A public hospital group runs central stores that send dressings, infusion sets and test kits to its wards. Staff carry small cartons from racks to packing benches all day. The group is tendering for a mobile robot with an arm: it drives itself to a rack, lifts one carton, sets it on its own top and takes it to the bench. Cartons stand side by side, so only their tops are free. People share the aisles, and the robot must be wiped down daily.

The group's own technicians will maintain the robots for ten years, so wearing parts must be replaceable with ordinary tools. One person must be able to free a trapped colleague and push a dead robot aside. The docks and other tools are already owned.

The maker is a sheet-metal and machining shop that buys in castings and mouldings. Its press brake bends steel up to 6 mm thick, and tooling for the whole product may cost €70,000.

| Need | Target or limit |
|---|---|
| Volume | 200 a year |
| Carton | up to 4 kg, 360 × 130 × 97 mm |
| Level reach, shoulder to tool face, tool hanging | at least 700 mm |
| Forward speed | at least 1 m/s |
| Work per charge, 300 W average | 6 h |
| Supply | 48 V |
| Body width over controls | at most 750 mm |
| Body's turning circle | at most 1,100 mm |
| Height of carrying surface | at most 750 mm |
| Mass | at most 180 kg |
| Floors | 10 mm lift sills, 5% ramps |
| Battery, lifted by one person | at most 25 kg |
| Tool face | ISO 9409-1-50-4-M6 |
| Dock fingers, 10 mm wide | 65 and 99 mm above floor, 20 A, up to 20 mm off centre |
| Safety | ISO 3691-4, ISO 10218 |
| Tender price | at most €58,000 |

## Design

**What the carton asks of arm and floor**

The carton weighs 39 N. At full stretch, with links and gripper added, I estimate 91 N m at the shoulder. That moment tries to tip a narrow vehicle, so reach, mass and width have to be settled together. Driving is easier: a 5% ramp asks 164 × 9.81 × 0.05 = 80 N. The 10 mm sill is the hard case for the wheels.

**Turning inside the aisle**

Drive wheels at the tail would make the nose sweep a radius of nearly the robot's whole length, so a body of this size would miss the 1,100 mm circle. I put two driven wheels at mid-length, 520 mm apart, with four castors around them. The body is 895 × 626 mm with rounded corners and turns about its own middle. Its farthest point, the stop button on the nose, is 467 + 39 = 506 mm from there, so the circle is 1,012 mm.

**Keeping the drive wheels loaded**

Six wheels fixed to one frame would lift the driven pair at the foot of a ramp. With castor axes 282 mm ahead and 250 mm behind, a 5% change of slope moves the middle by 282 × 250 / 532 × 0.05 = 6.6 mm. Each drive wheel therefore slides 12 mm up and down on two 12 mm rods. One rod guides. The other runs in slotted bushes that accept 0.6 mm of pitch error either way, so the welded chassis needs no fine pitch.

Two springs press each wheel down with 2 × 51 mm × 3.3 N/mm, or about 336 N. With the wheel modules' own weight the pair carries about 765 N and pulls 459 N at a grip of 0.6. The gear motors could give 2 × 24 / 0.075 = 640 N, so grip is the limit. An 80 mm castor at a 10 mm sill needs 0.88 of its load as push. I estimate 425 N for the rear pair, which is a thin margin.

**Keeping the rear castors down**

The arm stands at the front, where it reaches racks and leaves the lid free. The battery goes low and aft: 19 kg held 510 mm behind the front castors' axes gives 95 N m against tipping. I estimate that 97 N m remain with 4 kg at full stretch ahead, and 78 sideways. A brake stop of the shoulder takes about 45. With the battery at mid-length, 19 × 9.81 × 0.228 = 42 N m would be lost, and only about 10 would remain in such a stop.

Braking the base would add to this moment, so base and arm never move together: the wheels turn only with the arm at rest over the lid.

**An arm that sweeps over its own lid**

The links are 400 and 300 mm. With the second wrist axis pointing outward, the level reach is 400 + 300 + 102 = 802 mm with the tool hanging.

The usual layout has parallel shoulder and elbow axes. I turn the elbow 90° about the upper arm. When the upper arm is level, the elbow axis is upright, the forearm sweeps level over the lid, and the carton's weight does not turn the elbow. In exchange, height then comes mainly from the shoulder. The first wrist is clocked 85° about the forearm.

The links are polished 6061 tubes, 90 × 3 and 70 × 2.5 mm. At the shoulder's 204 N m peak the larger one sees about 13 MPa at its bored ends.

**Six joints from three sizes**

All joints share one layout: hollow strain-wave reducer with crossed roller bearing, frameless motor, spring-applied brake, two encoder rings and a driver board. Barrels are 125, 98 and 75 mm. The ratio is 101, so 180°/s asks 3,030 rpm of motors wound for 3,100. Reducer efficiency is taken as 0.65 to 0.7.

| Axis | Needs, N m | Motor gives all day | Reducer, running / peak |
|---|---|---|---|
| Base | no weight | 1.4 × 101 × 0.7 = 99 | 87 / 204 |
| Shoulder | 91 | 99 | 87 / 204 |
| Elbow, axis level | about 35 | 0.75 × 101 × 0.7 = 53 | 49 / 107 |
| Wrists, tool level | 14.5 | 0.25 × 101 × 0.65 = 16 | 10 / 36 |

The shoulder at full stretch, and a wrist with its tool held level, exceed the reducers' running figures; with the cups down a wrist needs under 7 N m. Larger reducers do not fit these barrels, so such poses are passed through and not worked in. The shoulder's brake holds 1.6 × 101 = 162 N m.

**Castings that the tooling money allows**

Milling an elbow housing from solid starts with a 2.9 kg block and turns most of it into chips. Pressure dies for four housings and the elbow bend would use up the €70,000. Sand castings in A356 need only patterns and cores, and the seats are then milled. Cups, flanges, shafts and hubs are turned. Caps are moulded in ABS, one mould per barrel size. This serves the price as well as the tooling limit.

**No cable to snag or wipe round**

An outside cable would catch on racks and collect dirt. The bus runs from board to board through the hollow shafts: two power cores and a four-core signal cable. The power cores are 2 mm² as far as the elbow and 0.75 mm² beyond an 8 A fuse there. In each shaft a tube that turns with the joint's output shields them from the spinning rotor. Every board has a tie saddle at its middle hole, so twist and pull from that side end before the plugs.

**Lifting by the top**

Fingers need gaps between cartons, and there are none. Two 54 mm suction cups stand 190 mm apart along the carton, which steadies it better than one. At 60 kPa and 40 mm effective diameter they pull 2 × 1,257 mm² × 0.06 = 151 N, nearly four times the weight. A check valve keeps the vacuum if power fails, but only briefly: corrugated board leaks. The controller keeps the cups within 10° of plumb while they hold a carton.

**A light cabinet on a stiff base**

The chassis is welded S235. Its castor bridges are 6 mm, the most that the brake bends. Above it, an 8 mm aluminium tray carries the electrics. In steel that tray would weigh about 31 kg instead of 11 and use up the whole mass allowance.

The arm stands on a 15 mm plate and four profile legs, not on the sheet skin. Rails under the legs run back to posts on the side beams. The front legs stand 187 mm ahead of the front posts, so the rails' stiffness needs a test.

**Stopping, and freeing a person**

Two scanners at opposite corners watch all round, but from 221 mm up, over the 200 mm lying cylinder that stands for a fallen person in ISO 3691-4. They must be lowered to see it, yet still look over the battery, whose top is at 186 mm; whether these 14 mm are enough has to be tested. That takes a slot right round the base, so the skirt must stand on the floor plate instead of hanging from the deck. The side beams, whose tops are at 217 mm, stand in that plane too, so each scanner's view past them has to be laid out. After a stop, two contactors in series cut the drives and all eight brakes close. A key and a hold-to-run button beside the arm open one joint's brake at a time. A key at the tail frees the wheels. Both need current from the battery, so a flat one must be changed first. A small reserve battery must therefore feed the brakes' controls and the vacuum pump; its size has to be worked out. It may feed the brakes themselves only while a key is turned, or they could stay open when the main battery fails. Copper bars behind the nose meet the dock's fingers and are live only when docked.

**Building and servicing**

The chassis is welded, then reamed for the rods and coated. Wheel modules, shell and cabinet follow. Joints and gripper are built and tested on the bench. The arm goes together from foot to flange while the bus is threaded through; lids and battery come last. The rear lid comes off aft, round the arm's foot, and uncovers the cabinet's electrics, except the 24 V converter, which stands under the arm's plate and is reached between its legs. Brake, encoders and board leave a joint from the back. The battery slides out through a tail door.

**Verdicts**

The model that follows doesn't have the lowered scanners, the reserve battery, the lid's plugs and seal or the 50 Ah battery with its wheel springs yet, and these hold up its release.

- Volume: met; no process needs more than 200 a year.
- Carton 4 kg: met on peak torque, 91 of 204 N m at the shoulder, with the worst poses only passed through. That the motor gives 99 N m all day rests on an assumed efficiency, so its heating is to be measured. The margin against tipping is an estimate, to be tested.
- Reach: met, 802 mm.
- Forward speed: met, π × 0.15 × 150 / 60 = 1.18 m/s. Reversing is held to 0.3 m/s against tipping.
- Work per charge: met only by a new battery that is emptied fully, 48 × 40 / 300 = 6.4 h; missed once it has lost more than 6% of its capacity. A 50 Ah battery must go in: 48 × 50 / 300 = 8 h, enough until a quarter is lost. At the same density it would fill 13.5 litres instead of 10.8, and between motors and side beams it could only grow upward, into the lowered scanners' view. It must therefore be packed denser, in a case of today's size; whether one is sold has to be checked.
- Supply: met, 48 V.
- Width: met, 686 mm over the stop buttons on both flanks.
- Turning circle: met, 1,012 mm over the stop button on the nose. The folded arm with a carton is to be tested.
- Carrying surface: met, 650 mm.
- Mass: to be weighed; by estimate 160 kg, or 165 with the 50 Ah battery, both without the reserve battery.
- Ramps: met, 6.6 of 12 mm travel and 80 of 459 N.
- Sills: to be tested, with 425 of 459 N used. The 50 Ah battery raises this to about 464, so it needs stiffer wheel springs. These take load off the castors, so the tipping margins must be worked out again. The drive wheels themselves need a grip of √(75² - 65²) / 65 = 0.58 at the edge, so the tyres' 0.6 must be proved.
- Battery: met, 19 kg; at 50 Ah about 24, so that one is to be weighed.
- Release by one person: not met while the battery is flat, since the brakes open only with current. How much the reserve battery must hold, and how it is wired, is still open. With a charged main battery, the hand force that turns a joint or pushes the robot isn't shown and must be measured.
- Tool face: met in its pattern, but for solid centring bosses only with a spacer. The gripper's socket fills the 6 mm recess, so such a boss would not seat. Owned tools that have one go on over a turned spacer, 63 mm across and 15 mm thick. Its hollow boss goes round the socket, and its own recess is clear and 7 mm deep, which leaves 15 - 7 = 8 mm between tool and socket. It is stowed on the arm's plate, under the rear lid, with four M6 × 30 screws. These also hold a tool whose plate is up to 7 mm thick, with 30 - 15 - 7 = 8 mm in the flange; thicker ones need longer screws. The tools are to be tested with it.
- Dock: met in place and current; the bars lie 65 and 99 mm above the floor and are fused at 25 A, and a finger 20 mm off centre reaches 25 mm along a bar of 33 mm half-length. The fingers' height must be compared with the 10 mm slots. The stop button on the nose stands 39 mm proud, so its clearance from the docks is to be checked.
- Safety standards: missed by the scanners' height, the rest to be tested. Nose, tail and both flanks each have a stop button; beside a bare nose or flank, a person would have to reach round the robot.
- Price: not costed. Sand castings, three joint sizes and catalogue electrics serve it.
- Tooling: not costed either; patterns for five castings and moulds for caps and tyre must be priced against the €70,000.
- Daily wiping: missed. Two open holes in the rear lid, 35 and 12 mm, and a gap of about 8 mm round the arm's foot let liquid in above the electrics. They need plugs and a seal. The vents, the fans and the deck's open hatch under the cabinet are to be tested with a wet cloth.
- Wearing parts: wheels, castors and cups unscrew with ordinary tools. Each brake sits behind an encoder ring with two notches, so a spanner for these must be supplied. The slotted bushes need a special mandrel, so spare carriers must come with bushes fitted. Wear over ten years has to be worked out.

design.py (build123d, millimetres) builds the pieces and their assembly, and ends with product, the parts list, where each made piece names the folder of its shop programs. Its other words: bodies: what moves as one, the first standing still; joins: how the copies of a body hold; joints: a tree, each at 0 in the pose drawn; stops: copies that meet at the end of a range; couples: gears, screws, belts and cables; rolls: how it runs on the floor; springs: their two ends; cables: drawn only; order: each copy with the way it comes from, and how far; show: about six seconds of the product at work; along: threaded on before the wire is fixed; yearly: how many are made in a year; spec: the ratings, loads, sizes and flows of such a product; drives: what moves each axis; tools: tool points with their payload. Part 1 of 5:

FILE: design.py
"""Mobile manipulator: a differential-drive base, a cabinet, a six-axis arm and a two-cup vacuum gripper. The nose points to -y."""

import math
from collections import defaultdict
from dataclasses import dataclass
from functools import cache, partial

from build123d import *


# Shop practice
EDGE = 0.5  # lead-in chamfer of turned edges
PLAY = 0.06  # off the shaft, at pilots and spigots
FINE = 0.02  # off the shaft, at the pilots that centre a rotor in its reducer
BOND = 0.08  # off the shaft, at bonded seats
PRESS = 0.02  # off the reamed hole, at dowels
CLEAR = {2.5: 2.9, 3: 3.4, 4: 4.5, 5: 5.5, 6: 6.6, 8: 9}  # ISO 273 clearance holes
PITCH = {2.5: 0.45, 3: 0.5, 4: 0.7, 5: 0.8, 6: 1, 8: 1.25}
HEAD = {2.5: 4.5, 3: 5.5, 4: 7, 5: 8.5, 6: 10, 8: 13}  # ISO 4762
KEY = {2.5: 2, 3: 2.5, 4: 3, 5: 4, 6: 5, 8: 6}
WASHER_T = {4: 0.8}  # ISO 7089
SUNK_HEAD = 2.24  # ISO 10642, in diameters
LENGTHS = (6, 8, 10, 12, 16, 20, 25, 30, 35, 40, 45, 50)
G18, G14 = (9.73, 0.907), (13.16, 1.337)  # ISO 228 pipe threads: diameter, pitch

# Plan of base and cabinet: arcs joined by short tangents
NOSE_Y, NOSE_R = 467, 500
HALF_WIDTH, SIDE_R = 313, 2900
CORNER_X, CORNER_Y, CORNER_R = 195.5, 316, 100
TAIL_X, TAIL_Y, TAIL_R = 150, 428, 80

# Heights
FLOOR_Z, DECK_TOP, CABINET_Z, LID_TOP = 27, 225, 278, 650

# Shell of the base
SKIRT_T, DECK_T, DECK_CHAMFER, COVER_GAP = 3, 8, 7, 0.5
DECK_Z = DECK_TOP - DECK_T
HATCH_X, HATCH_Y, HATCH_R = 222, 258, 25
DECK_SCREW = (165, 272)
COVER_Y, COVER_SHOULDER, COVER_TOP, COVER_R = 325, 181, 201, 30
INSET_X, INSET_KNEE, INSET_TOP = 303.5, 140, 172
COVER_END_Y, COVER_END_Z, COVER_LOW, COVER_HIGH_Z = 315, (47, 148), (163, 43), 192  # screws of a side cover
FASCIA_X, FASCIA_Y, FASCIA_T, FASCIA_KNEE, FASCIA_TOP, FASCIA_SCREW = 89, -459, 5, 118, 155, (82, 39)
BLEND_R = 60  # at the knee of the insets
SLOT_L, SLOT_H, SLOT_Z = 145, 10, (65, 99)
LIGHT_ANGLE, LIGHT_Z, LIGHT_H, LIGHT_DEEP = 48, 197, 8, 6
LIGHT_BOND = 0.8  # elastic glue line above and below the diffuser
LIGHT_END, LIGHT_EAR = 0.2, 0.5  # degrees at each end of the slot: room for the diffuser to grow, and its ear's lap behind the skirt
POCKET_W, POCKET_H, POCKET_DEEP, POCKET_WALL, POCKET_R, NOTCH_DEEP = 46, 60, 19, 3, 6, 22  # the stop's head stands 17 proud of the skirt

# Chassis
FLOOR_T, BEAM_T, BOX_T, LUG_T, LUG_W = 6, 4, 6, 8, 20
FLOOR_TOP = FLOOR_Z + FLOOR_T
BEAM_X, BEAM_FLANGE, BEAM_L, BEAM_ARCH, BEAM_HOLE = 140, 82, 560, (96, 95), (70, 130, 145)  # hole: diameter, y, z
BOX_SPAN, BOX_L = 144, 130
BEAM_TOE = (80, 190)  # the web runs on to the front castor's box: length, height at its root
POST_X, POST_Y = 165, 205

# Wheels
WHEEL_D, WHEEL_W, TRACK, RIM_D = 150, 40, 520, 112
HUB_WEB, HUB_FACE, HUB_PILOT, HUB_CIRCLE, HUB_WALL = 8, 22, 25, 40, 6
CASTOR_X, CASTOR_W, CASTOR_TRAIL = 216, 70, 16
CASTOR_Y = (250, -282)  # swivel axes; the front pair stands abreast of the arm's foot
CASTOR_D, CASTOR_H, CASTOR_PLATE, CASTOR_HOLES, CASTOR_WELL = 80, 105, (100, 70, 4), (84, 50), 138

# Sprung wheel carriers and their gear motors
ROD_X, ROD_Y, ROD_D, ROD_HEAD, ROD_PLAY = 205, 62, 12, 15, 0.1
CARRIER_T, CARRIER_L, CARRIER_H = 30, 156, 74
DROOP, BUMP = 12, 12
CARRIER_KEEL, MOTOR_WELL_X = 74, 28  # the carrier's middle and its motor sink through the floor plate
ROD_PILOT, ROD_FLATS = (8, 2), (13, 7)  # into the floor plate: diameter, length; over the side beam: across, length
BUSH_D, BUSH_L, BUSH_FLOAT = 16, 20, 0.6  # one rod guides; the other runs in slotted bushes, and may stand so far off its pitch either way
SPRING_D, SPRING_WIRE, SPRING_COILS, SPRING_FREE = 23, 2.5, 14, 152  # 336 N on each wheel, and still 257 at full droop
GEARBOX_NOSE, GEARBOX_FLANGE, GEARBOX_HOLES, GEARBOX_L, SERVO_SQUARE, SERVO_L = 56, 70, 56, 40, 60, 115
CARRIER_TOP, CARRIER_FOOT = (WHEEL_D + CARRIER_H) / 2, FLOOR_TOP + DROOP
SPRING_L = DECK_Z - BEAM_T - CARRIER_TOP

# Scanners, battery and charging contacts
SCANNER_AT, SCANNER_HOLE, SCANNER_SQUARE, HOOD_D, HOOD_Z = (216, -328), 97, 64, 56, 221
HOOD_COLLAR = (58, 3)  # the raised rim round the hood
SCANNER_Z, HOOD_H, SCANNER_SCREWS = 168, 42, 36
BRACKET_T, BRACKET_W, BRACKET_BACK, BRACKET_FOOT = 3, 60, 38, 26
BATTERY, BATTERY_Y, BATTERY_R, BATTERY_HANDLE = (240, 300, 150), 228, 12, (130, 40, 12, 55)  # handle: width, reach, bar, height
CLAMP_T, CLAMP_GAP, CLAMP_LIP = 3, 3, 22
GUIDE, GUIDE_Y, GUIDE_WALL, GUIDE_FLARE, GUIDE_PLAY, RUNNER_T = (42, 314, 20), 248, 17, (7, 40), 1, 3
BUFFER_D, BUFFER_L, BUFFER_X = 25, 50, 95  # each is squeezed 3 mm and presses with 100 N
BATTERY_Z = FLOOR_TOP + RUNNER_T
BAY_X, BAY_TOP, BAY_SCREW_X = 148, 200, 137  # the battery's door in the tail
BAR_L, BAR_H, BAR_T = 66, 8, 6
BLOCK_T, BLOCK_H, BAR_SCREWS, BLOCK_SCREWS, SLEEVE_D = 22, 78, 44, 120, 7

# Cabinet
SKIN_T, LID_T, LID_SPLIT = 1.5, 2, 0.3
VENT_D, VENT_Z, VENT_COLUMNS, VENT_ROWS, VENT_PITCH = 2.6, 602, 43, 5, (6.1, 4.1)
PRY_L, PRY_H = 66, 2
LID_SCREWS = [(0, -455), *[(side * x, y) for side in (1, -1) for x, y in ((283, -310), (288, -263), (300, 0), (288, 263))]]
FOOT_HOLE, LEAD_HOLE, FINGER_HOLE = 158, (12, -188), (35, 367)  # diameter, y
LAMP_Y, LAMP_D, LAMP_H = -415, 52, 14
PANEL_HOLE, CLINCH_HOLE = 22.3, 5.4  # IEC 60947-5-1 mounting hole; M4 self-clinching nut
TRAY_T, RIM_T, RIM_W, RIBS_Y = 8, 6, 26, (-140, 140)
TRAY_TOP, RIM_Z = CABINET_Z + TRAY_T, LID_TOP - LID_T - RIM_T
PROFILE, RAIL_PLATE = 40, (25, 12)  # slotted aluminium profile; flat bar across its slot
LEG_Y, PILLAR, PILLAR_AT = 110, 30, (250, 318)
ARM_PLATE_T, ARM_PLATE_HOLE = 15, 60
DUCTS, DUCT_D = ((0, -135), (0, 200)), 90
DOOR_X, DOOR_LAP, DOOR_Z = 124, 24, (288, 638)
DOOR_SCREWS = [(side * (DOOR_X + DOOR_LAP / 2), z) for side in (1, -1) for z in (308, 463, 618)]
FAN, FAN_T, FAN_HOLES, FANS_AT = 80, 25, 71.5, ((-58, 385), (58, 385))  # x, z
ISOLATOR_AT = (-60, 560)  # x, z
ON_FLANK = {"Arm release button": (-255, 490), "Joint selector": (-205, 490), "Stop button": (-230, 560)}  # y, z on the left flank, beside the arm
ON_TAIL = {"Stop button": (60, 560), "Reset button": (90, 475), "Wheel release switch": (0, 475), "Charging socket": (-90, 475), "Antenna": (0, 612)}
STOP_STEM, STOP_DEEP = 13, 47
ISOLATOR_FLANGE, ISOLATOR_HOLES, ISOLATOR_D, ISOLATOR_STUDS = (72, 6), 55.5, 57, (28, 50)  # studs: apart, deep

# Bought electrics on two ears: (length, width, height), (columns, rows) of plugs on top, and places (x, y, turn).
# All stand on the cabinet's floor, where they are reached under the rear lid, and most of them aft, against the arm's weight.
EAR, EAR_T, PLUG = 14, 3, (12, 10, 8)
ON_TRAY = {
    "Wheel drive": ((110, 40, 80), (7, 1), ((255, -80, 90), (-255, -80, 90))),
    "Safety controller": ((110, 90, 70), (7, 3), ((-250, 215, 90),)),
    "Navigation computer": ((190, 90, 55), (6, 2), ((250, 185, 90),)),
    "Contactor": ((44, 40, 60), (2, 2), ((-122, 270, 90), (-72, 270, 90), (72, 270, 90))),
    "Precharge relay": ((48, 36, 35), (3, 1), ((-100, 180, 0),)),
    "Arm controller": ((170, 270, 150), (8, 1), ((0, 35, 90),)),
    "Terminal rail": ((220, 44, 42), (10, 2), ((0, 342, 0),)),
    "Converter": ((160, 80, 40), (2, 1), ((0, -230, 0),)),
    "Main fuse": ((60, 26, 32), (3, 1), ((120, 262, 90),)),
    "Charge fuse": ((48, 36, 35), (3, 1), ((100, 180, 0),)),
    "Brake relay": ((48, 36, 60), (3, 1), ((-255, -195, 90),)),
    "Radio": ((110, 70, 30), (2, 1), ((-255, 68, 90),)),
}

# Arm
ARM_Y, FOOT_Z, SHOULDER_Z = -282, 610, 760
UPPER_ARM, FOREARM, ELBOW_OFFSET = 400, 300, 114
UPPER_TWIST, FORE_TWIST = -90, 85  # clocking of the tubes' far ends; at 0 the shoulder, elbow and first wrist are parallel
LIFT, ELBOW_ANGLE, WRIST_ANGLES = 25, 90, (180, 60, 0)
FOOT_D, FOOT_CIRCLE, FOOT_SOLE, FOOT_CONE, FOOT_BORE, SCALLOP_D = 158, 142, 15, (18, 60), 116, 15
FOOT_PIN, FOOT_PIN_ANGLES, FOOT_PIN_DEEP, FOOT_SLOT = 8, (45, 225), 11, 10  # the second pin stands in a slot that points at the first
MARK_ANGLE, MARK_W, MARK_DEEP, MARK_L = 254, 5, 1.5, 32  # zero mark on the cone
UPPER_TUBE, FORE_TUBE = (90, 3), (70, 2.5)  # diameter, wall
TUBE_LAP, SKIM = 25, 0.6  # bonded length; what the lathe takes off a drawn tube's diameter for a seat
ROOT_CONE, UPPER_RING, COLLAR_CONE, FORE_RING = (4, 24), (3, 6), (3, 17), (1, 3)  # where the taper to the tube starts and ends
BEND_R, BEND_TAIL, BEND_BORE = 52, 12, 84
LONG_BRANCH = 64.5
SEAM, BAND_T, BAND_GRIP, SINK, SEAM_SCREWS = 0.5, 1, 0.6, 0.3, 8
RIM_SLOPE, CAP_DRAFT, CAP_WALL, BEAD_OUT, BEAD_H = 20, 4, 2, 1.5, 2.5
CROTCH_R = 2.5
GASKET_T, GASKET_GAP, LIP_T = 1, 0.85, 8
PILOT, PIN, SHOULDER, WAVE_SPRING, BRAKE_FLANGE, BOARD_T, READER_T = 2, 3, 2, 1.5, 3, 1.6, 2
GEAR_PILOT, BEARING_LIP, BRAKE_PILOT, DISC_T, STUD_L = 1.2, 1.5, 1.5, 2, 8
RING_PITCH, RING_THREAD, RING_HUB, RING_GAP = 0.5, 3, 5, 0.5  # screwed hubs of the encoder rings; their gap to the reader
HUB_GRIP, GENERATOR_GRIP = 0.03, 0.02  # interference on the rotor shaft: even the smallest hub holds 1 kN and 8 N m
O_GROOVES = {1: (1.5, 0.75), 1.5: (2, 1.15)}  # face grooves by cord: width, depth; squeezed 23 to 25%, filled 70 to 77%
GUIDE_H, GUIDE_RIM, GUIDE_R, GUIDE_KEY, SADDLE_L, TIE = 3, 1.5, 1.8, 1.6, 5.5, (2.5, 1)  # cable guide on a board, and the section of its tie
RATIO = 101  # 200 teeth on the fixed flexspline, 202 on the circular spline


@dataclass(frozen=True)
class Socket:
    """A keyed board socket with its plug in it, at catalogue sizes."""

    name: str
    sold_as: str
    header: tuple  # width, depth, height
    legs: tuple  # behind the header: width, depth
    plug: tuple  # width, length outside the header, height
    level: float  # of the cores, over the board
    pitch: float = 0  # between two cores that leave singly
    latch: float = 0  # height of one that stands over the plug
    holes: tuple = ()  # in the board, by rows: how far behind the header's mouth, diameter, count, pitch

    passage = property(lambda k: math.ceil(2 * math.hypot(k.plug[0], k.plug[2]) + 0.1) / 2)  # the hole that its plug goes through


XT30 = Socket("Arm power socket", "AMASS XT30PW-M socket with XT30U-F plug, 2 poles, 15 A, 30 A peak", (13.4, 9.1, 5.2), (8.5, 5.8), (10.2, 10, 5.2), 2.6, 5,
              holes=((13.1, 1.9, 2, 5), (3.1, 1, 2, 11)))
MR30 = Socket("Arm motor socket", "AMASS MR30PW-M socket with MR30-F plug, 3 poles, 15 A, 30 A peak", (15.5, 9.1, 5.2), (10, 5.7), (12.8, 10, 5.2), 2.6,
              holes=((13.2, 1.9, 3, 3.5), (3.2, 1, 2, 13)))
MICRO_FIT = Socket("Wrist power socket", "Molex Micro-Fit 3.0 socket 43650-0200 with latching plug 43645-0200, 2 poles, 8.5 A", (9.7, 8.9, 5.6), (4.5, 1), (6.9, 7.7, 4.6), 2.3, 3, 7.6,
                   holes=((8.9, 1, 2, 3), (4.6, 3, 1, 0)))
PICO_LOCK = Socket("Wrist motor socket", "Molex Pico-Lock 2.0 socket 205338-0004 with latching plug, 4 poles, 5.5 A", (12.1, 7.6, 2), (7.1, 0.6), (10, 2, 2), 1.1)
ZE_4 = Socket("Signal socket", "JST socket SM04B-ZESS-TB with latching plug ZER-04V-S, 4 poles, 2 A", (10.6, 7.5, 5.8), (5.3, 2), (7.5, 2.5, 5), 3)
ZE_8 = Socket("Tool lead socket", "JST socket SM08B-ZESS-TB with latching plug ZER-08V-S, 8 poles, 2 A", (16.6, 7.5, 5.8), (11.3, 2), (13.5, 2.5, 5), 3)
GH_2 = Socket("Brake socket", "JST socket SM02B-GHS-TB with latching plug GHR-02V-S, 2 poles, 1 A", (5.8, 4.1, 4.3), (1.9, 1.1), (3.8, 2.2, 4.2), 2)
GH_4 = Socket("Gripper lead socket", "JST socket SM04B-GHS-TB with latching plug GHR-04V-S, 4 poles, 1 A", (8.3, 4.1, 4.3), (4.4, 1.1), (6.3, 2.2, 4.2), 2)
SH_2 = Socket("Thermistor socket", "JST socket SM02B-SRSS-TB with plug SHR-02V-S, 2 poles, 1 A", (4, 4.3, 3), (1.6, 1.1), (3, 2, 2.8), 1.5)
THICK, THIN = (2.4, 2.4, 2), (1.6, 1.6, 2)  # the bus: two power cores of 2 or 0.75 mm2, and a quad of standby, brake supply and CAN
BEND = 3.1  # radius of a cable's bends, in diameters


@dataclass(frozen=True)
class Deck:
    """A round board with a flat, and the guide in its middle hole."""

    name: str
    screw: float
    post_r: float
    post_angles: tuple
    board_d: float
    board_hole: float
    board_flat: float
    guide_bore: float
    saddle: float  # the way that the bus leaves the middle hole
    cores: tuple
    sockets: dict  # by use: kind, and x, y and heading of the cable where it leaves the plug

    posts = property(lambda k: circle(2 * k.post_r, k.post_angles))
    lane = property(lambda k: k.cores[0] + 0.2)  # the cores lie side by side on the saddle
    saddle_w = property(lambda k: 3 * k.lane + 0.6)
    tie_r = property(lambda k: k.board_hole / 2 + GUIDE_RIM + TIE[0] / 2 + 0.25)


@dataclass(frozen=True)
class Stack(Deck):
    """Brake, encoder reader and driver board at the back of a joint. The bus goes down past the board's flat into the branch."""

    post_l: float
    brake_d: float
    encoder_d: tuple  # output ring, motor ring
    lead: float  # thickness of the motor's flat lead

    lead_r = property(lambda k: k.post_r - 1)
    leads = property(lambda k: {"motor": k.lead, "thermistor": 1, "brake": 1})

    def rise(k, use):
        """Where a lead comes up round the board's edge, in line with its plug."""
        _, x, y, way = k.sockets[use]
        at, ahead = Vector(x, y), polar(1, way)
        return at + ahead * (math.sqrt(at.dot(ahead) ** 2 + (k.board_d / 2 + (BEND - 0.1) * min(k.leads[use], 1.45)) ** 2 - at.length**2) - at.dot(ahead))

    def lead_angle(k, use):
        return round(math.degrees(math.atan2(k.rise(use).Y, k.rise(use).X)))

    def plug_holes(k, z):
        """Place and size of the holes in the motor cup that the stator's two plugs pass."""
        sizes = {use: k.sockets[use][0].passage for use in ("motor", "thermistor")}
        return [(Pos(polar(min(k.lead_r, k.post_r + 3 - d / 2 - (k.screw < 3)), k.lead_angle(use), z)), d) for use, d in sizes.items()]


POST_ANGLES = (30, 150, 270)
ARM_STACK = Stack("Arm", 3, 33, POST_ANGLES, 76, 22, 29, 18, 180, THICK, post_l=22, brake_d=58, encoder_d=(38, 52), lead=2.2, sockets={
    "shaft power": (XT30, -15.5, -19.9, 180), "shaft signal": (ZE_4, -24.5, 0, 0), "branch power": (XT30, -6.6, 25.7, 50), "branch signal": (ZE_4, 10, 26, 100),
    "motor": (MR30, 21.5, -12, 258), "thermistor": (SH_2, -16, -34, 245), "brake": (GH_2, -32, -20, 212)})
WRIST_STACK = Stack("Wrist", 2.5, 23.5, POST_ANGLES, 55, 12, 19, 10, 270, THIN, post_l=20, brake_d=40, encoder_d=(23, 34), lead=1.4, sockets={
    "shaft power": (MICRO_FIT, -13.1, -19.2, 270), "shaft signal": (ZE_4, 14.3, -5.3, 270), "branch power": (MICRO_FIT, -10.6, 18.2, 80), "branch signal": (ZE_4, 7, 20, 97),
    "motor": (PICO_LOCK, 14.4, -22.2, 303), "thermistor": (SH_2, 25.5, -10.3, 338), "brake": (GH_2, -26.4, -7, 180)})
TOOL_DECK = Deck("Tool", 2.5, 24, (20, 160, 290), 57, 12, 23, 10, 270, THIN, sockets={
    "shaft power": (MICRO_FIT, -13.3, -15, 270), "shaft signal": (ZE_4, 15.5, -12.5, 270), "tool": (ZE_8, 6.7, 13.5, 160), "gripper": (GH_4, -7.5, 10, 307)})
READER_ANGLE, READER_W = 105, 10


@dataclass(frozen=True)
class Size:
    """One size of joint. z runs from the output seam to the cap, and the branch points to +y."""

    name: str
    d: float  # barrel
    reach: float  # seam to the branch's axis
    branch: float
    rim: float  # middle of the slanted opening, above the branch's axis
    crown: float  # top of the cap, likewise
    crown_slope: float
    crown_r: float
    cap_screw: float
    cap_circle: float
    cap_angles: tuple
    band: float
    wall: float
    ledge: float
    screw: float
    bolts: tuple  # in the reducer's flange, in its circular spline
    dowel_angle: float
    past_tip: float  # a radial screw's blind hole goes so far past its tip
    spigot: float
    gear: tuple  # outside, its bolt circle, circular spline, its bolt circle, pitch circle
    gear_l: tuple  # circular spline, bearing, hat flange
    flanges: tuple  # front plate, motor cup
    bearing: tuple  # bore, outside, width
    seal: tuple  # outside, width
    nose_seal: tuple  # bore, outside, width
    tail_bearing: tuple  # bore, outside, width; the cable tube runs in it
    hub: tuple  # across the flats, over the corners, seat of the encoder ring
    stator: tuple  # outside, bore, stack, end winding
    rotor_bore: float
    cup_d: float
    shaft_bore: float
    tube_bore: float
    stack: Stack
    bus_y: float  # where the bus meets the branch's axis
    o_rings: tuple  # bore and cord, on the circular spline and on the flexspline's rim
    torque: tuple  # motor, brake, joint rated, joint peak, N m

    r = property(lambda s: s.d / 2)
    spigot_end = property(lambda s: -SEAM - s.band - EDGE)
    screw_z = property(lambda s: -SEAM - s.band / 2)
    opening = property(lambda s: s.cup_d + 1.5)
    spline_z = property(lambda s: -SEAM - PILOT)
    ring_z = property(lambda s: s.spline_z + s.gear_l[0] + 0.5)
    hat_z = property(lambda s: s.ring_z + s.gear_l[1])
    plate_z = property(lambda s: s.hat_z + s.gear_l[2])
    cup_z = property(lambda s: s.plate_z + s.flanges[0])
    seat_z = property(lambda s: s.cup_z + s.flanges[1])
    front_z = property(lambda s: s.plate_z + 1 + WAVE_SPRING)
    stator_z = property(lambda s: s.front_z + s.bearing[2] + 0.5 + s.stator[3])
    wall_z = property(lambda s: s.stator_z + s.stator[2] + s.stator[3] + 1.5)  # the motor cup's floor
    rear_z = property(lambda s: s.wall_z + BEARING_LIP)
    hub_z = property(lambda s: s.rear_z + s.bearing[2])
    brake_z = property(lambda s: s.hub_z + BRAKE_PILOT)
    disc_z = property(lambda s: s.brake_z + BRAKE_FLANGE)
    board_z = property(lambda s: s.brake_z + BRAKE_FLANGE + s.stack.post_l)
    encoder_z = property(lambda s: s.board_z - 10)
    tail_z = property(lambda s: s.encoder_z + 1 - s.tail_bearing[2])
    track_z = property(lambda s: s.board_z - READER_T - RING_GAP)  # the magnet tracks of both rings
    tube_start = property(lambda s: s.spigot_end + 1)
    tube_end = property(lambda s: s.board_z - 1.5)
    hat_d = property(lambda s: s.gear[1] - 12)  # bore of the flexspline's rim
    seat_d = property(lambda s: s.bearing[0] - 1)  # both ends of the rotor shaft
    flat = property(lambda s: s.seat_d / 2 - 0.4)
    angles = property(lambda s: spaced(SEAM_SCREWS))
    gear_angles = property(lambda s: spaced(s.bolts[0]))
    output_angles = property(lambda s: spaced(s.bolts[1], s.angles[0]))
    tube_d = property(lambda s: s.tail_bearing[0])


LARGE = Size("Shoulder", d=125, reach=71, branch=75.5, rim=42, crown=72, crown_slope=4, crown_r=8, cap_screw=3, cap_circle=110, cap_angles=(0, 60, 120, 180, 240, 300), band=11.5,
             wall=4.5, ledge=12, screw=4, bolts=(12, 16), dowel_angle=90, past_tip=3, spigot=112, gear=(110, 102, 85, 77, 64), gear_l=(10.5, 18, 3), flanges=(5, 5), bearing=(30, 42, 7), seal=(40, 5),
             stator=(85, 63, 13, 5.5), rotor_bore=51, cup_d=92, shaft_bore=23, tube_bore=18, nose_seal=(26, 34, 4), tail_bearing=(20, 27, 4), hub=(33, 37, 31), stack=ARM_STACK,
             bus_y=57, o_rings=((67, 1.5), (92, 1.5)), torque=(1.4, 1.6, 87, 204))
MIDDLE = Size("Elbow", d=98, reach=52, branch=60, rim=31, crown=53, crown_slope=8, crown_r=6.5, cap_screw=3, cap_circle=85, cap_angles=(45, 135, 225, 315), band=9.5,
              wall=4, ledge=8, screw=3, bolts=(12, 16), dowel_angle=90, past_tip=3, spigot=88, gear=(90, 84, 70, 62, 51), gear_l=(8.5, 15, 2.5), flanges=(3.5, 3), bearing=(25, 37, 7), seal=(33, 4),
              stator=(70, 51, 10, 5), rotor_bore=40, cup_d=76, shaft_bore=18, tube_bore=13, nose_seal=(22, 28, 4), tail_bearing=(15, 21, 4), hub=(28, 31.5, 26), stack=ARM_STACK,
              bus_y=50, o_rings=((53, 1.5), (75, 1.5)), torque=(0.75, 1.2, 49, 107))
SMALL = Size("Wrist", d=75, reach=47, branch=54.5, rim=24, crown=44, crown_slope=4, crown_r=5, cap_screw=2.5, cap_circle=64, cap_angles=(30, 150, 270), band=9.5,
             wall=3.5, ledge=8, screw=3, bolts=(8, 8), dowel_angle=106, past_tip=2, spigot=66, gear=(70, 64, 50, 44, 36), gear_l=(6.5, 11, 2.5), flanges=(3, 3), bearing=(17, 26, 5), seal=(25, 4),
             stator=(50, 35, 8, 4), rotor_bore=26, cup_d=55, shaft_bore=13, tube_bore=10, nose_seal=(15, 21, 3), tail_bearing=(12, 18, 4), hub=(22, 23.8, 20.5), stack=WRIST_STACK,
             bus_y=38, o_rings=((37, 1), (55, 1.5)), torque=(0.25, 0.3, 10, 36))
BASE_BRAKE = 1.2  # N m; the upright axis holds no weight, and its 121 N m stay under the 159 with which the tyres hold the base at a grip of 0.8
FOOT_H = SHOULDER_Z - LARGE.reach - FOOT_Z  # sole to the seam
BEND_NECK = ELBOW_OFFSET - MIDDLE.reach - BEND_R  # seam to the start of the bend
UPPER_SPAN = UPPER_ARM - LARGE.branch - MIDDLE.branch - 2 * SEAM
FORE_SPAN = FOREARM - BEND_R - BEND_TAIL - SMALL.branch - 2 * SEAM

# Tool flange, ISO 9409-1-50-4-M6, and gripper
FLANGE_L, FLANGE_CIRCLE, FLANGE_RECESS, FLANGE_PIN, SOCKET_Z = 44, 50, 31.5, 6, -18
FLANGE_FLOOR, FLANGE_ROOM, RECESS_DEEP, SPACER_L = 13, 60, 6, 5
TOOL_SPACER, TOOL_SPACER_AT = (63, 15, 20, 7), (115, 40)  # diameter, thickness, bore, depth of its recess; where it is stowed, from the arm's axis
SOCKET_POCKET, SPACER_TAP = (10, 2.6, 7), 7  # flat seat behind the tool socket: width, corner, depth under its axis
SOCKET_HOLE, SOCKET_WALL, SOCKET_SEAT, SOCKET_TAIL = 8.2, 4, 15, 11  # both M8 sockets go in from inside, with their leads and plugs on
LEAD_BORE, PUMP_PLUG, PUMP_PLUG_AT = 27, (18, 10, 10), (2, -15)  # the coupling passes over the angled plug when that is tight
COUPLING_D, COUPLING_T = 73, 4
BODY_L, BODY_D, BODY_CONE, CHEEK_FLAT, CHEEK_ANGLE, CHEEK_BLEND, PANEL_D = 96, 82, (18, 34), 38.5, 35, 11, 74
BODY_BORE, BODY_FLOOR, COUPLING_SPIGOT, TIE_SCREWS = 66, 14, 9, (52, 24)
TIE_WAY, PLUG_BORE = 7.5, 9  # the ties come out through manifold and crossbar; plain bore of the two spare ports
PANEL_L, NOTCH_Y, NOTCH_H = 77, 29, 11
EXHAUST_H, FLUTE_D, FLUTE_ANGLE = 17, 3, 84  # the exhaust holes lie in a flute across the front panel
MANIFOLD, MANIFOLD_CORNER, MANIFOLD_H, MANIFOLD_SCREWS = (64, 58), 8, 15, (46, 42)
CROSSBAR_NECK, CROSSBAR_W, CROSSBAR_T, CROSSBAR_SLOT = 56, 40, 4, (16.5, 52)
GUARD_WALL, GUARD_LIP, GUARD_H, GUARD_L = 4, 1.5, (12, 7), 34
CUP_SPAN, CUP_D, CUP_H, HOLDER_DROP, HOLDER_RISE, HOLDER_THREAD = 190, 54, 47, 20, 28, 16
UNIT_SINK, SEAL_SEAT = 4.5, (10, 1.2)  # counterbores of their screws; seat of a 7 x 1.5 O-ring, squeezed 20%
PUMP, VALVE = (36, 28, 58, -7, 24), (24, 12, 34, 14, 17)  # length, width, height, y of the port, between the screws
NUT_D, NUT_H, GRIP_D = 35, 18, 12
HOSE_D, HOSE_BORE, HOSE_IN, FITTING_H, FITTING_REACH, PORT_DEEP = 6, 4, 10, 8, 19, 8
CARTON, CARTON_TURN = (130, 360, 97), 5

UP = (Align.CENTER, Align.CENTER, Align.MIN)
DOWN = (Align.CENTER, Align.CENTER, Align.MAX)
FAR = 1000


def polar(r, angle, z=0):
    return Vector(r * math.cos(math.radians(angle)), r * math.sin(math.radians(angle)), z)


def tan(angle):
    return math.tan(math.radians(angle))


def circle(d, angles, z=0):
    """Places on a bolt circle."""
    return [Pos(polar(d / 2, a, z)) for a in angles]


def spaced(count, start=270):
    """Even angles, the first half a pitch past the start."""
    return [start + (k + 0.5) * 360 / count for k in range(count)]


def radial(r, angles, z=0):
    """Places on a cylinder, their z pointing outward."""
    return [Plane(polar(r, a, z), x_dir=(0, 0, -1), z_dir=polar(1, a)).location for a in angles]


def corners(x, y, z=0):
    return [Pos(i * x, j * y, z) for i in (1, -1) for j in (1, -1)]


def under(places):
    """The same places, their z pointing the other way."""
    return [p * Rot(180, 0, 0) for p in places]


def standard(length):
    return next(n for n in LENGTHS if n >= length)


def half_section(*points, edge=EDGE):
    """The section of a turned piece from (diameter, z) pairs, with its square outer corners broken."""
    ring = [Vector(d / 2, z) for d, z in points]
    if sum(a.cross(b).Z for a, b in zip(ring, ring[1:] + ring[:1])) < 0:
        ring.reverse()
    outline = []
    for before, p, after in zip(ring[-1:] + ring, ring, ring[1:] + ring[:1]):
        a, b = before - p, after - p
        size = min(edge, a.length / 3, b.length / 3)
        square = size and p.X > 0 and b.normalized().cross(a.normalized()).Z > 0.99
        outline += [p + a.normalized() * size, p + b.normalized() * size] if square else [p]
    with BuildSketch(Plane.XZ) as section:
        Polygon(*outline, align=None)
    return section.sketch


def ring(inner, outer, z, length, edge=0):
    with BuildPart() as part:
        revolve(half_section((inner, z), (outer, z), (outer, z + length), (inner, z + length), edge=edge), Axis.Z)
    return part.part


def bore(places, d, depth):
    """Holes down from each place, in the piece that is being built."""
    with Locations(*places):
        Cylinder(d / 2, depth, align=DOWN, mode=Mode.SUBTRACT)


def drill(places, d, depth):
    """Blind holes that end in the drill's point."""
    bore(places, d, depth)
    with Locations(*[p * Pos(0, 0, -depth) for p in places]):
        Cone(0, d / 2, 0.3 * d, align=DOWN, mode=Mode.SUBTRACT)


def sunk_bore(places, m, depth):
    """Clearance holes with a countersink for ISO 10642; the head's top lies at each place."""
    with Locations(*places):
        Cylinder(CLEAR[m] / 2, depth, align=DOWN, mode=Mode.SUBTRACT)
        with Locations((0, 0, 1)):
            Cone(0, SUNK_HEAD * m / 2 + 1, SUNK_HEAD * m / 2 + 1, align=DOWN, mode=Mode.SUBTRACT)


def bent_strip(points, t):
    """The edge view of sheet of thickness t along a centre line, bent with an inner radius of t."""
    with BuildSketch() as strip:
        with BuildLine():
            FilletPolyline(*points, radius=1.5 * t)
        trace(line_width=t)
    return strip.sketch


# ---------------------------------------------------------------- shell of the base


def plan_arcs(inset=0):
    """(centre, radius, from, to) of each arc of the plan, anticlockwise from the nose; a tangent joins each to the next."""
    right = [(0, NOSE_R - NOSE_Y, NOSE_R), (CORNER_X, -CORNER_Y, CORNER_R), (HALF_WIDTH - SIDE_R, 0, SIDE_R), (CORNER_X, CORNER_Y, CORNER_R), (TAIL_X, TAIL_Y - TAIL_R, TAIL_R)]
    arcs = right + [(-x, y, r) for x, y, r in right[:0:-1]]
    normals = [math.degrees(math.atan2(b[1] - a[1], b[0] - a[0]) - math.acos((a[2] - b[2]) / math.dist(a[:2], b[:2]))) for a, b in zip(arcs, arcs[1:] + arcs[:1])]
    return [(Vector(x, y), r - inset, start, start + (end - start) % 360) for (x, y, r), start, end in zip(arcs, normals[-1:] + normals, normals)]


def plan(inset=0, z=0):
    arcs = plan_arcs(inset)
    with BuildSketch(Plane.XY.offset(z)) as outline:
        with BuildLine():
            for (centre, r, start, end), after in zip(arcs, arcs[1:] + arcs[:1]):
                ThreePointArc(*[centre + polar(r, a) for a in (start, (start + end) / 2, end)])
                Line(centre + polar(r, end), after[0] + polar(after[1], end))
        make_face()
    return outline.sketch


def tangent(k):
    """The middle of the straight after arc k of the plan: x along it, y up, z outward."""
    (centre, r, _, end), after = plan_arcs()[k : k + 2]
    return Plane((centre + polar(r, end) + after[0] + polar(after[1], end)) / 2, x_dir=polar(1, end + 90), z_dir=polar(1, end))


def nose_sector(angle, inner, outer, z, height):
    """A piece of ring about the nose's centre, symmetric about the middle."""
    with BuildPart() as part:
        with BuildSketch(Plane((0, NOSE_R - NOSE_Y, z), x_dir=polar(1, 270 - angle / 2), z_dir=polar(1, 180 - angle / 2))):
            with Locations((inner, 0)):
                Rectangle(outer - inner, height, align=(Align.MIN, Align.MIN))
        revolve(axis=Axis((0, NOSE_R - NOSE_Y, 0), (0, 0, 1)), revolution_arc=angle)
    return part.part


def arch(plane, half, shoulder, top, corner, grow=0):
    """The outline of a side cover or of the fascia: square below, arched above."""
    with BuildSketch(plane) as outline:
        with BuildLine():
            Polyline((-half - grow, shoulder + grow), (-half - grow, FLOOR_Z), (half + grow, FLOOR_Z), (half + grow, shoulder + grow))
            ThreePointArc((half + grow, shoulder + grow), (0, top + grow), (-half - grow, shoulder + grow))
        make_face()
        fillet(outline.vertices().group_by(Axis.Y)[-1], corner + grow)
    return outline.sketch


def inset_profile(plane, flat, knee, crest, top, depth=0):
    """What an inset takes from a bowed wall: a flat that blends into a slope. depth gives the same face further in."""
    slope = math.degrees(math.atan2(crest - flat, top - knee))
    knee += depth * tan(slope / 2)
    with BuildSketch(plane) as profile:
        Polygon((flat - depth, 0), (flat + 40, 0), (flat + 40, knee + (40 + depth) / tan(slope)), (flat - depth, knee), align=None)
        fillet(profile.vertices().group_by(Axis.X)[0].sort_by(Axis.Y)[-1], BLEND_R + depth)
    return profile.sketch


POCKET = tangent(3).location * Pos(0, DECK_Z - POCKET_H / 2, 0)  # middle of the stop button's pocket, on the skirt


def make_skirt():
    with BuildPart() as part:
        extrude(plan(0, FLOOR_Z), DECK_Z - FLOOR_Z)
        extrude(plan(SKIRT_T, FLOOR_Z), DECK_Z - FLOOR_Z, mode=Mode.SUBTRACT)
        extrude(arch(Plane.YZ, COVER_Y, COVER_SHOULDER, COVER_TOP, COVER_R), FAR, both=True, mode=Mode.SUBTRACT)
        extrude(arch(Plane.XZ, FASCIA_X, FASCIA_KNEE, FASCIA_TOP, 12), FAR, mode=Mode.SUBTRACT)
        add(nose_sector(LIGHT_ANGLE, NOSE_R - 10, NOSE_R + 10, LIGHT_Z - LIGHT_BOND, LIGHT_H + 2 * LIGHT_BOND), mode=Mode.SUBTRACT)
        with Locations(POCKET):
            Box(POCKET_W, POCKET_H, 20, mode=Mode.SUBTRACT)
        with Locations((0, TAIL_Y, 0)):
            Box(COVER_GAP, 20, FAR, mode=Mode.SUBTRACT)  # welded seam
            Box(2 * BAY_X, 20, BAY_TOP, align=UP, mode=Mode.SUBTRACT)  # the battery's way out
    return part.part


BAY_SCREWS = [Pos(side * BAY_SCREW_X, z, 0) for side in (1, -1) for z in COVER_END_Z]
BUFFERS = [Pos(side * BUFFER_X, COVER_END_Z[1], 0) for side in (1, -1)]


def make_battery_door():
    """Seen from behind."""
    with BuildPart() as part:
        with BuildSketch(), Locations((0, FLOOR_Z)):
            RectangleRounded(2 * (BAY_X - COVER_GAP), BAY_TOP - COVER_GAP - FLOOR_Z, 2, align=(Align.CENTER, Align.MIN))
        extrude(amount=-SKIRT_T)
        sunk_bore(BAY_SCREWS, 4, SKIRT_T)
        bore(BUFFERS, CLEAR[6], SKIRT_T)
    return part.part


def make_deck():
    with BuildPart() as part:
        extrude(plan(0, DECK_Z), DECK_T)
        chamfer(part.edges().group_by(Axis.Z)[-1], DECK_CHAMFER)
        with BuildSketch(Plane.XY.offset(DECK_Z)):
            RectangleRounded(2 * HATCH_X, 2 * HATCH_Y, HATCH_R)
            with Locations(SCANNER_AT, (-SCANNER_AT[0], -SCANNER_AT[1])):
                Circle(SCANNER_HOLE / 2)
            with Locations(Pos(POCKET.position.X, POCKET.position.Y) * Rot(0, 0, plan_arcs()[3][3])):
                RectangleRounded(2 * NOTCH_DEEP, POCKET_W, 12)
        extrude(amount=DECK_T, mode=Mode.SUBTRACT)
        sunk_bore(corners(*DECK_SCREW, DECK_TOP), 4, DECK_T)
    return part.part


def side_wall(depth):
    """The body behind a side cover's face, or behind the face that lies depth further in."""
    with BuildPart() as wall:
        extrude(plan(depth), DECK_TOP)
        extrude(inset_profile(Plane.XZ, INSET_X, INSET_KNEE, HALF_WIDTH, INSET_TOP, depth), FAR, both=True, mode=Mode.SUBTRACT)
    return wall.part


def cover_places(zs):
    """On the two straights at the ends of the right side cover."""
    ends = [tangent(1), tangent(2)]
    return [t.location * Pos((math.copysign(COVER_END_Y, t.origin.Y) - t.origin.Y) / t.x_dir.Y, z, 0) for t in ends for z in zs]


def facing_x(x, y, z):
    return Plane((x, y, z), x_dir=(0, 1, 0), z_dir=(1, 0, 0)).location


COVER_SCREWS = [*cover_places(COVER_END_Z), *[facing_x(INSET_X, side * COVER_LOW[0], COVER_LOW[1]) for side in (1, -1)], facing_x(HALF_WIDTH, 0, COVER_HIGH_Z)]


def make_side_cover():
    with BuildPart() as part:
        add(side_wall(0))
        add(side_wall(SKIRT_T), mode=Mode.SUBTRACT)
        extrude(arch(Plane.YZ, COVER_Y, COVER_SHOULDER, COVER_TOP, COVER_R, -COVER_GAP), FAR, mode=Mode.INTERSECT)
        sunk_bore(COVER_SCREWS, 4, SKIRT_T + 1)
    return part.part


def lug(low, high, holes):
    """A flat tab behind a cover, tapped M4 at the given heights."""
    with BuildPart() as part:
        with BuildSketch():
            with Locations((0, low)):
                Rectangle(LUG_W, high - low, align=(Align.CENTER, Align.MIN))
            with Locations(*[(0, z) for z in holes]):
                Circle(2, mode=Mode.SUBTRACT)
        extrude(amount=LUG_T)
    return part.part


def make_cover_upright():
    return lug(FLOOR_TOP, COVER_END_Z[1] + LUG_W / 2, COVER_END_Z)


def make_cover_lug():
    return lug(FLOOR_TOP, COVER_LOW[1] + LUG_W / 2, COVER_LOW[1:])


def make_deck_tab():
    return lug(COVER_HIGH_Z - LUG_W / 2, DECK_Z, [COVER_HIGH_Z])


def facing_nose(x, y, z):
    return Plane((x, y, z), x_dir=(1, 0, 0), z_dir=(0, -1, 0)).location


FASCIA_SCREWS = [facing_nose(side * FASCIA_SCREW[0], FASCIA_Y, FASCIA_SCREW[1]) for side in (1, -1)]
FASCIA_BACK = FASCIA_Y + FASCIA_T


def make_fascia():
    """The flat inset of the nose, with the two charging slots."""
    with BuildPart() as part:
        extrude(arch(Plane.XZ.offset(-FASCIA_BACK), FASCIA_X, FASCIA_KNEE, FASCIA_TOP, 12, -COVER_GAP), 20)
        forward = Plane((0, 0, 0), x_dir=(0, -1, 0), z_dir=(-1, 0, 0))
        extrude(inset_profile(forward, -FASCIA_Y - 0.3, FASCIA_KNEE, NOSE_Y - 0.3, FASCIA_TOP), FAR, both=True, mode=Mode.SUBTRACT)
        with BuildSketch(Plane.XZ.offset(-FASCIA_BACK)), Locations(*[(0, z) for z in SLOT_Z]):
            RectangleRounded(SLOT_L, SLOT_H, 1.6)
        extrude(amount=20, mode=Mode.SUBTRACT)
        sunk_bore([p * Pos(0, 0, -0.3) for p in FASCIA_SCREWS], 3, FASCIA_T)
    return part.part


def make_diffuser():
    """An ear at each end lies behind the skirt and sets the face flush."""
    with BuildPart() as part:
        add(nose_sector(LIGHT_ANGLE - 2 * LIGHT_END, NOSE_R - LIGHT_DEEP, NOSE_R, 0, LIGHT_H))
        add(nose_sector(LIGHT_ANGLE + 2 * LIGHT_EAR, NOSE_R - LIGHT_DEEP, NOSE_R - SKIRT_T, 0, LIGHT_H))
    return part.part


def make_led_strip():
    return nose_sector(LIGHT_ANGLE - 1, NOSE_R - LIGHT_DEEP - 2, NOSE_R - LIGHT_DEEP, 0, LIGHT_H)


def make_stop_pocket():
    """A box behind the skirt, open to the deck."""
    with BuildPart() as part:
        with Locations((0, POCKET_H / 2, 0)):
            Box(POCKET_W + 2 * POCKET_WALL, POCKET_H + POCKET_WALL, POCKET_DEEP + POCKET_WALL, align=(Align.CENTER, Align.MAX, Align.MAX))
        with BuildSketch(), Locations((0, POCKET_R)):
            RectangleRounded(POCKET_W, POCKET_H + 2 * POCKET_R, POCKET_R)
        extrude(amount=-POCKET_DEEP, mode=Mode.SUBTRACT)
        bore([Pos(0, 0, -POCKET_DEEP)], PANEL_HOLE, POCKET_WALL)
    return part.part


# ---------------------------------------------------------------- chassis

BOTH_SIDES = (Location(), Rot(0, 0, 180))
CASTORS = [Pos(side * CASTOR_X, y, CASTOR_H) * Rot(0, 0, 180 * (y < 0)) for side in (1, -1) for y in CASTOR_Y]  # each wheel is swung toward the middle
BLOCK_BACK = FASCIA_BACK + BLOCK_T
BLOCK_FACE = FASCIA_BACK + BAR_T + 1
BLOCK_HOLES = [Pos(side * BLOCK_SCREWS / 2, (BLOCK_FACE + BLOCK_BACK) / 2, 0) for side in (1, -1)]
GUIDES = [Pos(0, GUIDE_Y) * side * Pos(BATTERY[0] / 2 + GUIDE_PLAY, 0) for side in BOTH_SIDES]
GUIDE_HOLES = [Pos(GUIDE_WALL / 2, y) for y in (110, 0, -110)]
SCANNER = Pos(*SCANNER_AT, SCANNER_Z)
BRACKET_HOLES = [Pos(side * SCANNER_SCREWS / 2, -BRACKET_BACK - BRACKET_FOOT * 0.6, 0) for side in (1, -1)]

def make_floor_plate():
    with BuildPart() as part:
        with BuildSketch():
            add(plan(SKIRT_T + 1))
            with Locations((0, FASCIA_BACK + COVER_GAP)):
                Rectangle(2 * (INSET_X - SKIRT_T - COVER_GAP), FAR, align=(Align.CENTER, Align.MIN), mode=Mode.INTERSECT)
            with Locations(*[side * Pos(TRACK / 2 + 25, 0) for side in BOTH_SIDES]):
                RectangleRounded(WHEEL_W + 60, WHEEL_D - 6, 8, mode=Mode.SUBTRACT)
            with Locations(*[side * Pos((MOTOR_WELL_X + TRACK / 2) / 2, 0) for side in BOTH_SIDES]):
                RectangleRounded(TRACK / 2 - MOTOR_WELL_X, BEAM_ARCH[0], 8, mode=Mode.SUBTRACT)
            with Locations(*[(p.position.X, p.position.Y) for p in CASTORS]):
                Circle(CASTOR_WELL / 2, mode=Mode.SUBTRACT)
        extrude(amount=FLOOR_T)
        top = Pos(0, 0, FLOOR_T)
        sunk_bore(under(corners(ROD_X, ROD_Y)), 6, FLOOR_T)
        bore(corners(ROD_X, ROD_Y, FLOOR_T), ROD_PILOT[0], FLOOR_T)
        sunk_bore(under(BLOCK_HOLES), 5, FLOOR_T)
        bore([top * guide * p for guide in GUIDES for p in GUIDE_HOLES], 5, FLOOR_T)
        bore([top * side * Pos(*SCANNER_AT) * p for side in BOTH_SIDES for p in BRACKET_HOLES], 5, FLOOR_T)
    return part.part


BEAM_LINE = [(BEAM_X + BEAM_T / 2, FLOOR_TOP), (BEAM_X + BEAM_T / 2, DECK_Z - BEAM_T / 2), (BEAM_X + BEAM_FLANGE, DECK_Z - BEAM_T / 2)]
BOX_LINE = [(side * (BOX_SPAN + BOX_T) / 2, z) for side, z in ((-1, FLOOR_TOP - CASTOR_H), (-1, BOX_T / 2), (1, BOX_T / 2), (1, FLOOR_TOP - CASTOR_H))]
BRACKET_LINE = [(-BRACKET_BACK - BRACKET_FOOT, FLOOR_TOP - SCANNER_Z + BRACKET_T / 2), (-BRACKET_BACK, FLOOR_TOP - SCANNER_Z + BRACKET_T / 2), (-BRACKET_BACK, -BRACKET_T / 2), (20, -BRACKET_T / 2)]
CLAMP_Y = BATTERY_Y - BATTERY[1] / 2 - CLAMP_GAP - CLAMP_T / 2
CLAMP_KNEE = BATTERY_Z + BATTERY[2] - 2 * BATTERY_R - CLAMP_GAP - CLAMP_T / 2 + math.sqrt(2) * (BATTERY_R + CLAMP_T / 2)  # the lip is tangent to the battery's round edge
CLAMP_LINE = [(CLAMP_Y, FLOOR_TOP), (CLAMP_Y, CLAMP_KNEE), (CLAMP_Y + polar(CLAMP_LIP, 45).X, CLAMP_KNEE + polar(CLAMP_LIP, 45).Y)]


def make_side_beam():
    """Web on the floor plate; its flange carries the deck, the posts and the wheel springs."""
    with BuildPart() as part:
        extrude(Plane.XZ * bent_strip(BEAM_LINE, BEAM_T), BEAM_L / 2, both=True)
        half, (toe, root) = BEAM_L / 2, BEAM_TOE
        with BuildSketch(Plane.YZ.offset(BEAM_X)):
            Polygon(*[(side * y, z) for side in (1, -1) for y, z in ((half + toe, FLOOR_TOP), (half + toe, CASTOR_H + BOX_T), (half, root))[::side]], align=None)
        extrude(amount=BEAM_T)
        with BuildSketch(Plane.YZ):
            with Locations((0, FLOOR_TOP)):
                RectangleRounded(BEAM_ARCH[0], 2 * BEAM_ARCH[1], 10)
            with Locations((BEAM_HOLE[1], BEAM_HOLE[2]), (-BEAM_HOLE[1], BEAM_HOLE[2])):
                Circle(BEAM_HOLE[0] / 2)
        extrude(amount=BEAM_X + BEAM_T, mode=Mode.SUBTRACT)
        for d, (x, y) in ((ROD_HEAD + ROD_PLAY, (ROD_X, ROD_Y)), (CLEAR[8], (POST_X, POST_Y)), (4, DECK_SCREW)):
            bore([Pos(x, side * y, DECK_Z) for side in (1, -1)], d, BEAM_T)
    return part.part


def make_castor_box():
    """A bridge over a castor's well; it butts against the side beam at -x."""
    with BuildPart() as part:
        extrude(Plane.YZ.offset(BEAM_X + BEAM_T - CASTOR_X) * bent_strip(BOX_LINE, BOX_T), BOX_L, dir=(1, 0, 0))
        bore(corners(CASTOR_HOLES[0] / 2, CASTOR_HOLES[1] / 2, BOX_T), 6, BOX_T)
    return part.part


def make_scanner_bracket():
    with BuildPart() as part:
        extrude(Plane.YZ * bent_strip(BRACKET_LINE, BRACKET_T), BRACKET_W / 2, both=True)
        bore([Pos(side * SCANNER_SCREWS / 2, 0, 0) for side in (1, -1)], CLEAR[4], BRACKET_T)
        bore([Pos(0, 0, FLOOR_TOP - SCANNER_Z + BRACKET_T) * p for p in BRACKET_HOLES], CLEAR[5], BRACKET_T)
    return part.part


def make_battery_clamp():
    """A bulkhead between the side beams. The door's buffers wedge the battery under its slanted lip; a battery that is the wrong way round meets it with its handle."""
    with BuildPart() as part:
        extrude(Plane.YZ * bent_strip(CLAMP_LINE, CLAMP_T), BEAM_X, both=True)
    return part.part


def guide_wall():
    """Flared at both ends, so that one piece serves both sides; its inner face is x = 0."""
    (flare, run), end = GUIDE_FLARE, GUIDE[1] / 2
    return [(flare, -end), (GUIDE_WALL, -end), (GUIDE_WALL, end), (flare, end), (0, end - run), (0, run - end)]


def make_battery_guide():
    """The battery slides on its runner, along its wall."""
    with BuildPart() as part:
        with Locations((GUIDE_WALL, 0, 0)):
            Box(*GUIDE[:2], RUNNER_T, align=(Align.MAX, Align.CENTER, Align.MIN))
        with BuildSketch():
            Polygon(*guide_wall(), align=None)
        extrude(amount=GUIDE[2])
        with Locations(*[Pos(0, 0, GUIDE[2]) * p for p in GUIDE_HOLES]):
            CounterBoreHole(CLEAR[5] / 2, HEAD[5] / 2 + 0.75, 6)
    return part.part


def make_battery_buffer():
    with BuildPart() as part:
        Cylinder(BUFFER_D / 2, BUFFER_L, align=DOWN)
        fillet(part.edges().group_by(Axis.Z)[0], 3)
        bore([Location()], 6, 10)
    return part.part


BAR_HOLES = [Pos(x, 0, 0) for x in (BAR_SCREWS / 2, -BAR_SCREWS / 2)]


def make_charging_block():
    """Insulates the two bars and backs the fascia."""
    half = FASCIA_X - COVER_GAP
    with BuildPart() as part:
        with Locations((0, BLOCK_BACK, FLOOR_TOP)):
            Box(2 * half, BLOCK_T, BLOCK_H, align=(Align.CENTER, Align.MAX, Align.MIN))
        with Locations((0, BLOCK_FACE, FLOOR_TOP)):
            Box(SLOT_L + 4, BLOCK_T, BLOCK_H, align=(Align.CENTER, Align.MAX, Align.MIN), mode=Mode.SUBTRACT)
        bore([facing_nose(0, BLOCK_FACE, z) * p for z in SLOT_Z for p in BAR_HOLES], SLEEVE_D + 0.1, BLOCK_T)
        bore([p * Pos(0, 0, -FASCIA_T) for p in FASCIA_SCREWS], 3, 14)
        bore(under([Pos(0, 0, FLOOR_TOP) * p for p in BLOCK_HOLES]), 5, 18)
    return part.part


def make_contact_sleeve():
    """Carries the current from a bar to its lead's lug, so that no plastic lies in the clamp."""
    return ring(4.3, SLEEVE_D, 0, BLOCK_BACK - BLOCK_FACE, 0.2)


def make_charging_bar():
    with BuildPart() as part:
        Box(BAR_L, BAR_H, BAR_T, align=UP)
        bore([Pos(0, 0, BAR_T) * p for p in BAR_HOLES], 4, BAR_T)
    return part.part


# ---------------------------------------------------------------- wheels; z runs along the axle, outward from the middle of the tyre

AXLE = facing_x(TRACK / 2, 0, WHEEL_D / 2)
CARRIER_Z = ROD_X - CARRIER_T / 2 - TRACK / 2  # its inner face
HUB_Z = HUB_FACE - WHEEL_W / 2
HUB_SCREWS = circle(HUB_CIRCLE, range(0, 360, 60), HUB_Z + HUB_WEB)
GEARBOX_SCREWS = corners(GEARBOX_HOLES / 2, GEARBOX_HOLES / 2, CARRIER_Z)
SERVO_END = CARRIER_Z - GEARBOX_L - SERVO_L
SERVO_PLUGS = [Pos(0, SERVO_SQUARE / 2, SERVO_END + z) * Rot(-90, 0, 0) for z in (20, 55)]


def make_wheel_hub():
    side, inside, web = WHEEL_W / 2, RIM_D - 2 * HUB_WALL, HUB_Z + HUB_WEB
    with BuildPart() as part:
        revolve(half_section((HUB_PILOT, HUB_Z), (inside, HUB_Z), (inside, -side), (RIM_D, -side), (RIM_D, side), (inside, side), (inside, web), (HUB_PILOT, web)), Axis.Z)
        bore(HUB_SCREWS, CLEAR[5], HUB_WEB)
    return part.part


def make_tyre():
    with BuildPart() as part:
        add(ring(RIM_D - 2 * EDGE, WHEEL_D, -WHEEL_W / 2, WHEEL_W))
        fillet(part.edges().filter_by(GeomType.CIRCLE).group_by(SortBy.RADIUS)[-1], 3)
        add(make_wheel_hub(), mode=Mode.SUBTRACT)
    return part.part


def make_wheel_carrier():
    """Holds the gearbox and slides on two rods."""
    top, foot = CARRIER_H / 2, CARRIER_FOOT - WHEEL_D / 2
    half = [(CARRIER_KEEL / 2, -top), (CARRIER_KEEL / 2 + top + foot, foot), (CARRIER_L / 2, foot), (CARRIER_L / 2, top)]
    with BuildPart() as part:
        with BuildSketch() as outline:
            Polygon(*half, *[(-x, y) for x, y in half[::-1]], align=None)
            fillet(outline.vertices().group_by(Axis.Y)[1].sort_by(Axis.X)[1:3], 9)
        extrude(amount=CARRIER_T)
        bore([Pos(0, 0, CARRIER_T)], GEARBOX_NOSE, CARRIER_T)
        with Locations(*corners(GEARBOX_HOLES / 2, GEARBOX_HOLES / 2, CARRIER_T)):
            CounterBoreHole(CLEAR[5] / 2, HEAD[5] / 2 + 0.75, 5)
        bore([Pos(side * ROD_Y, top, CARRIER_T / 2) * Rot(-90, 0, 0) for side in (1, -1)], BUSH_D, CARRIER_H)
    return part.part
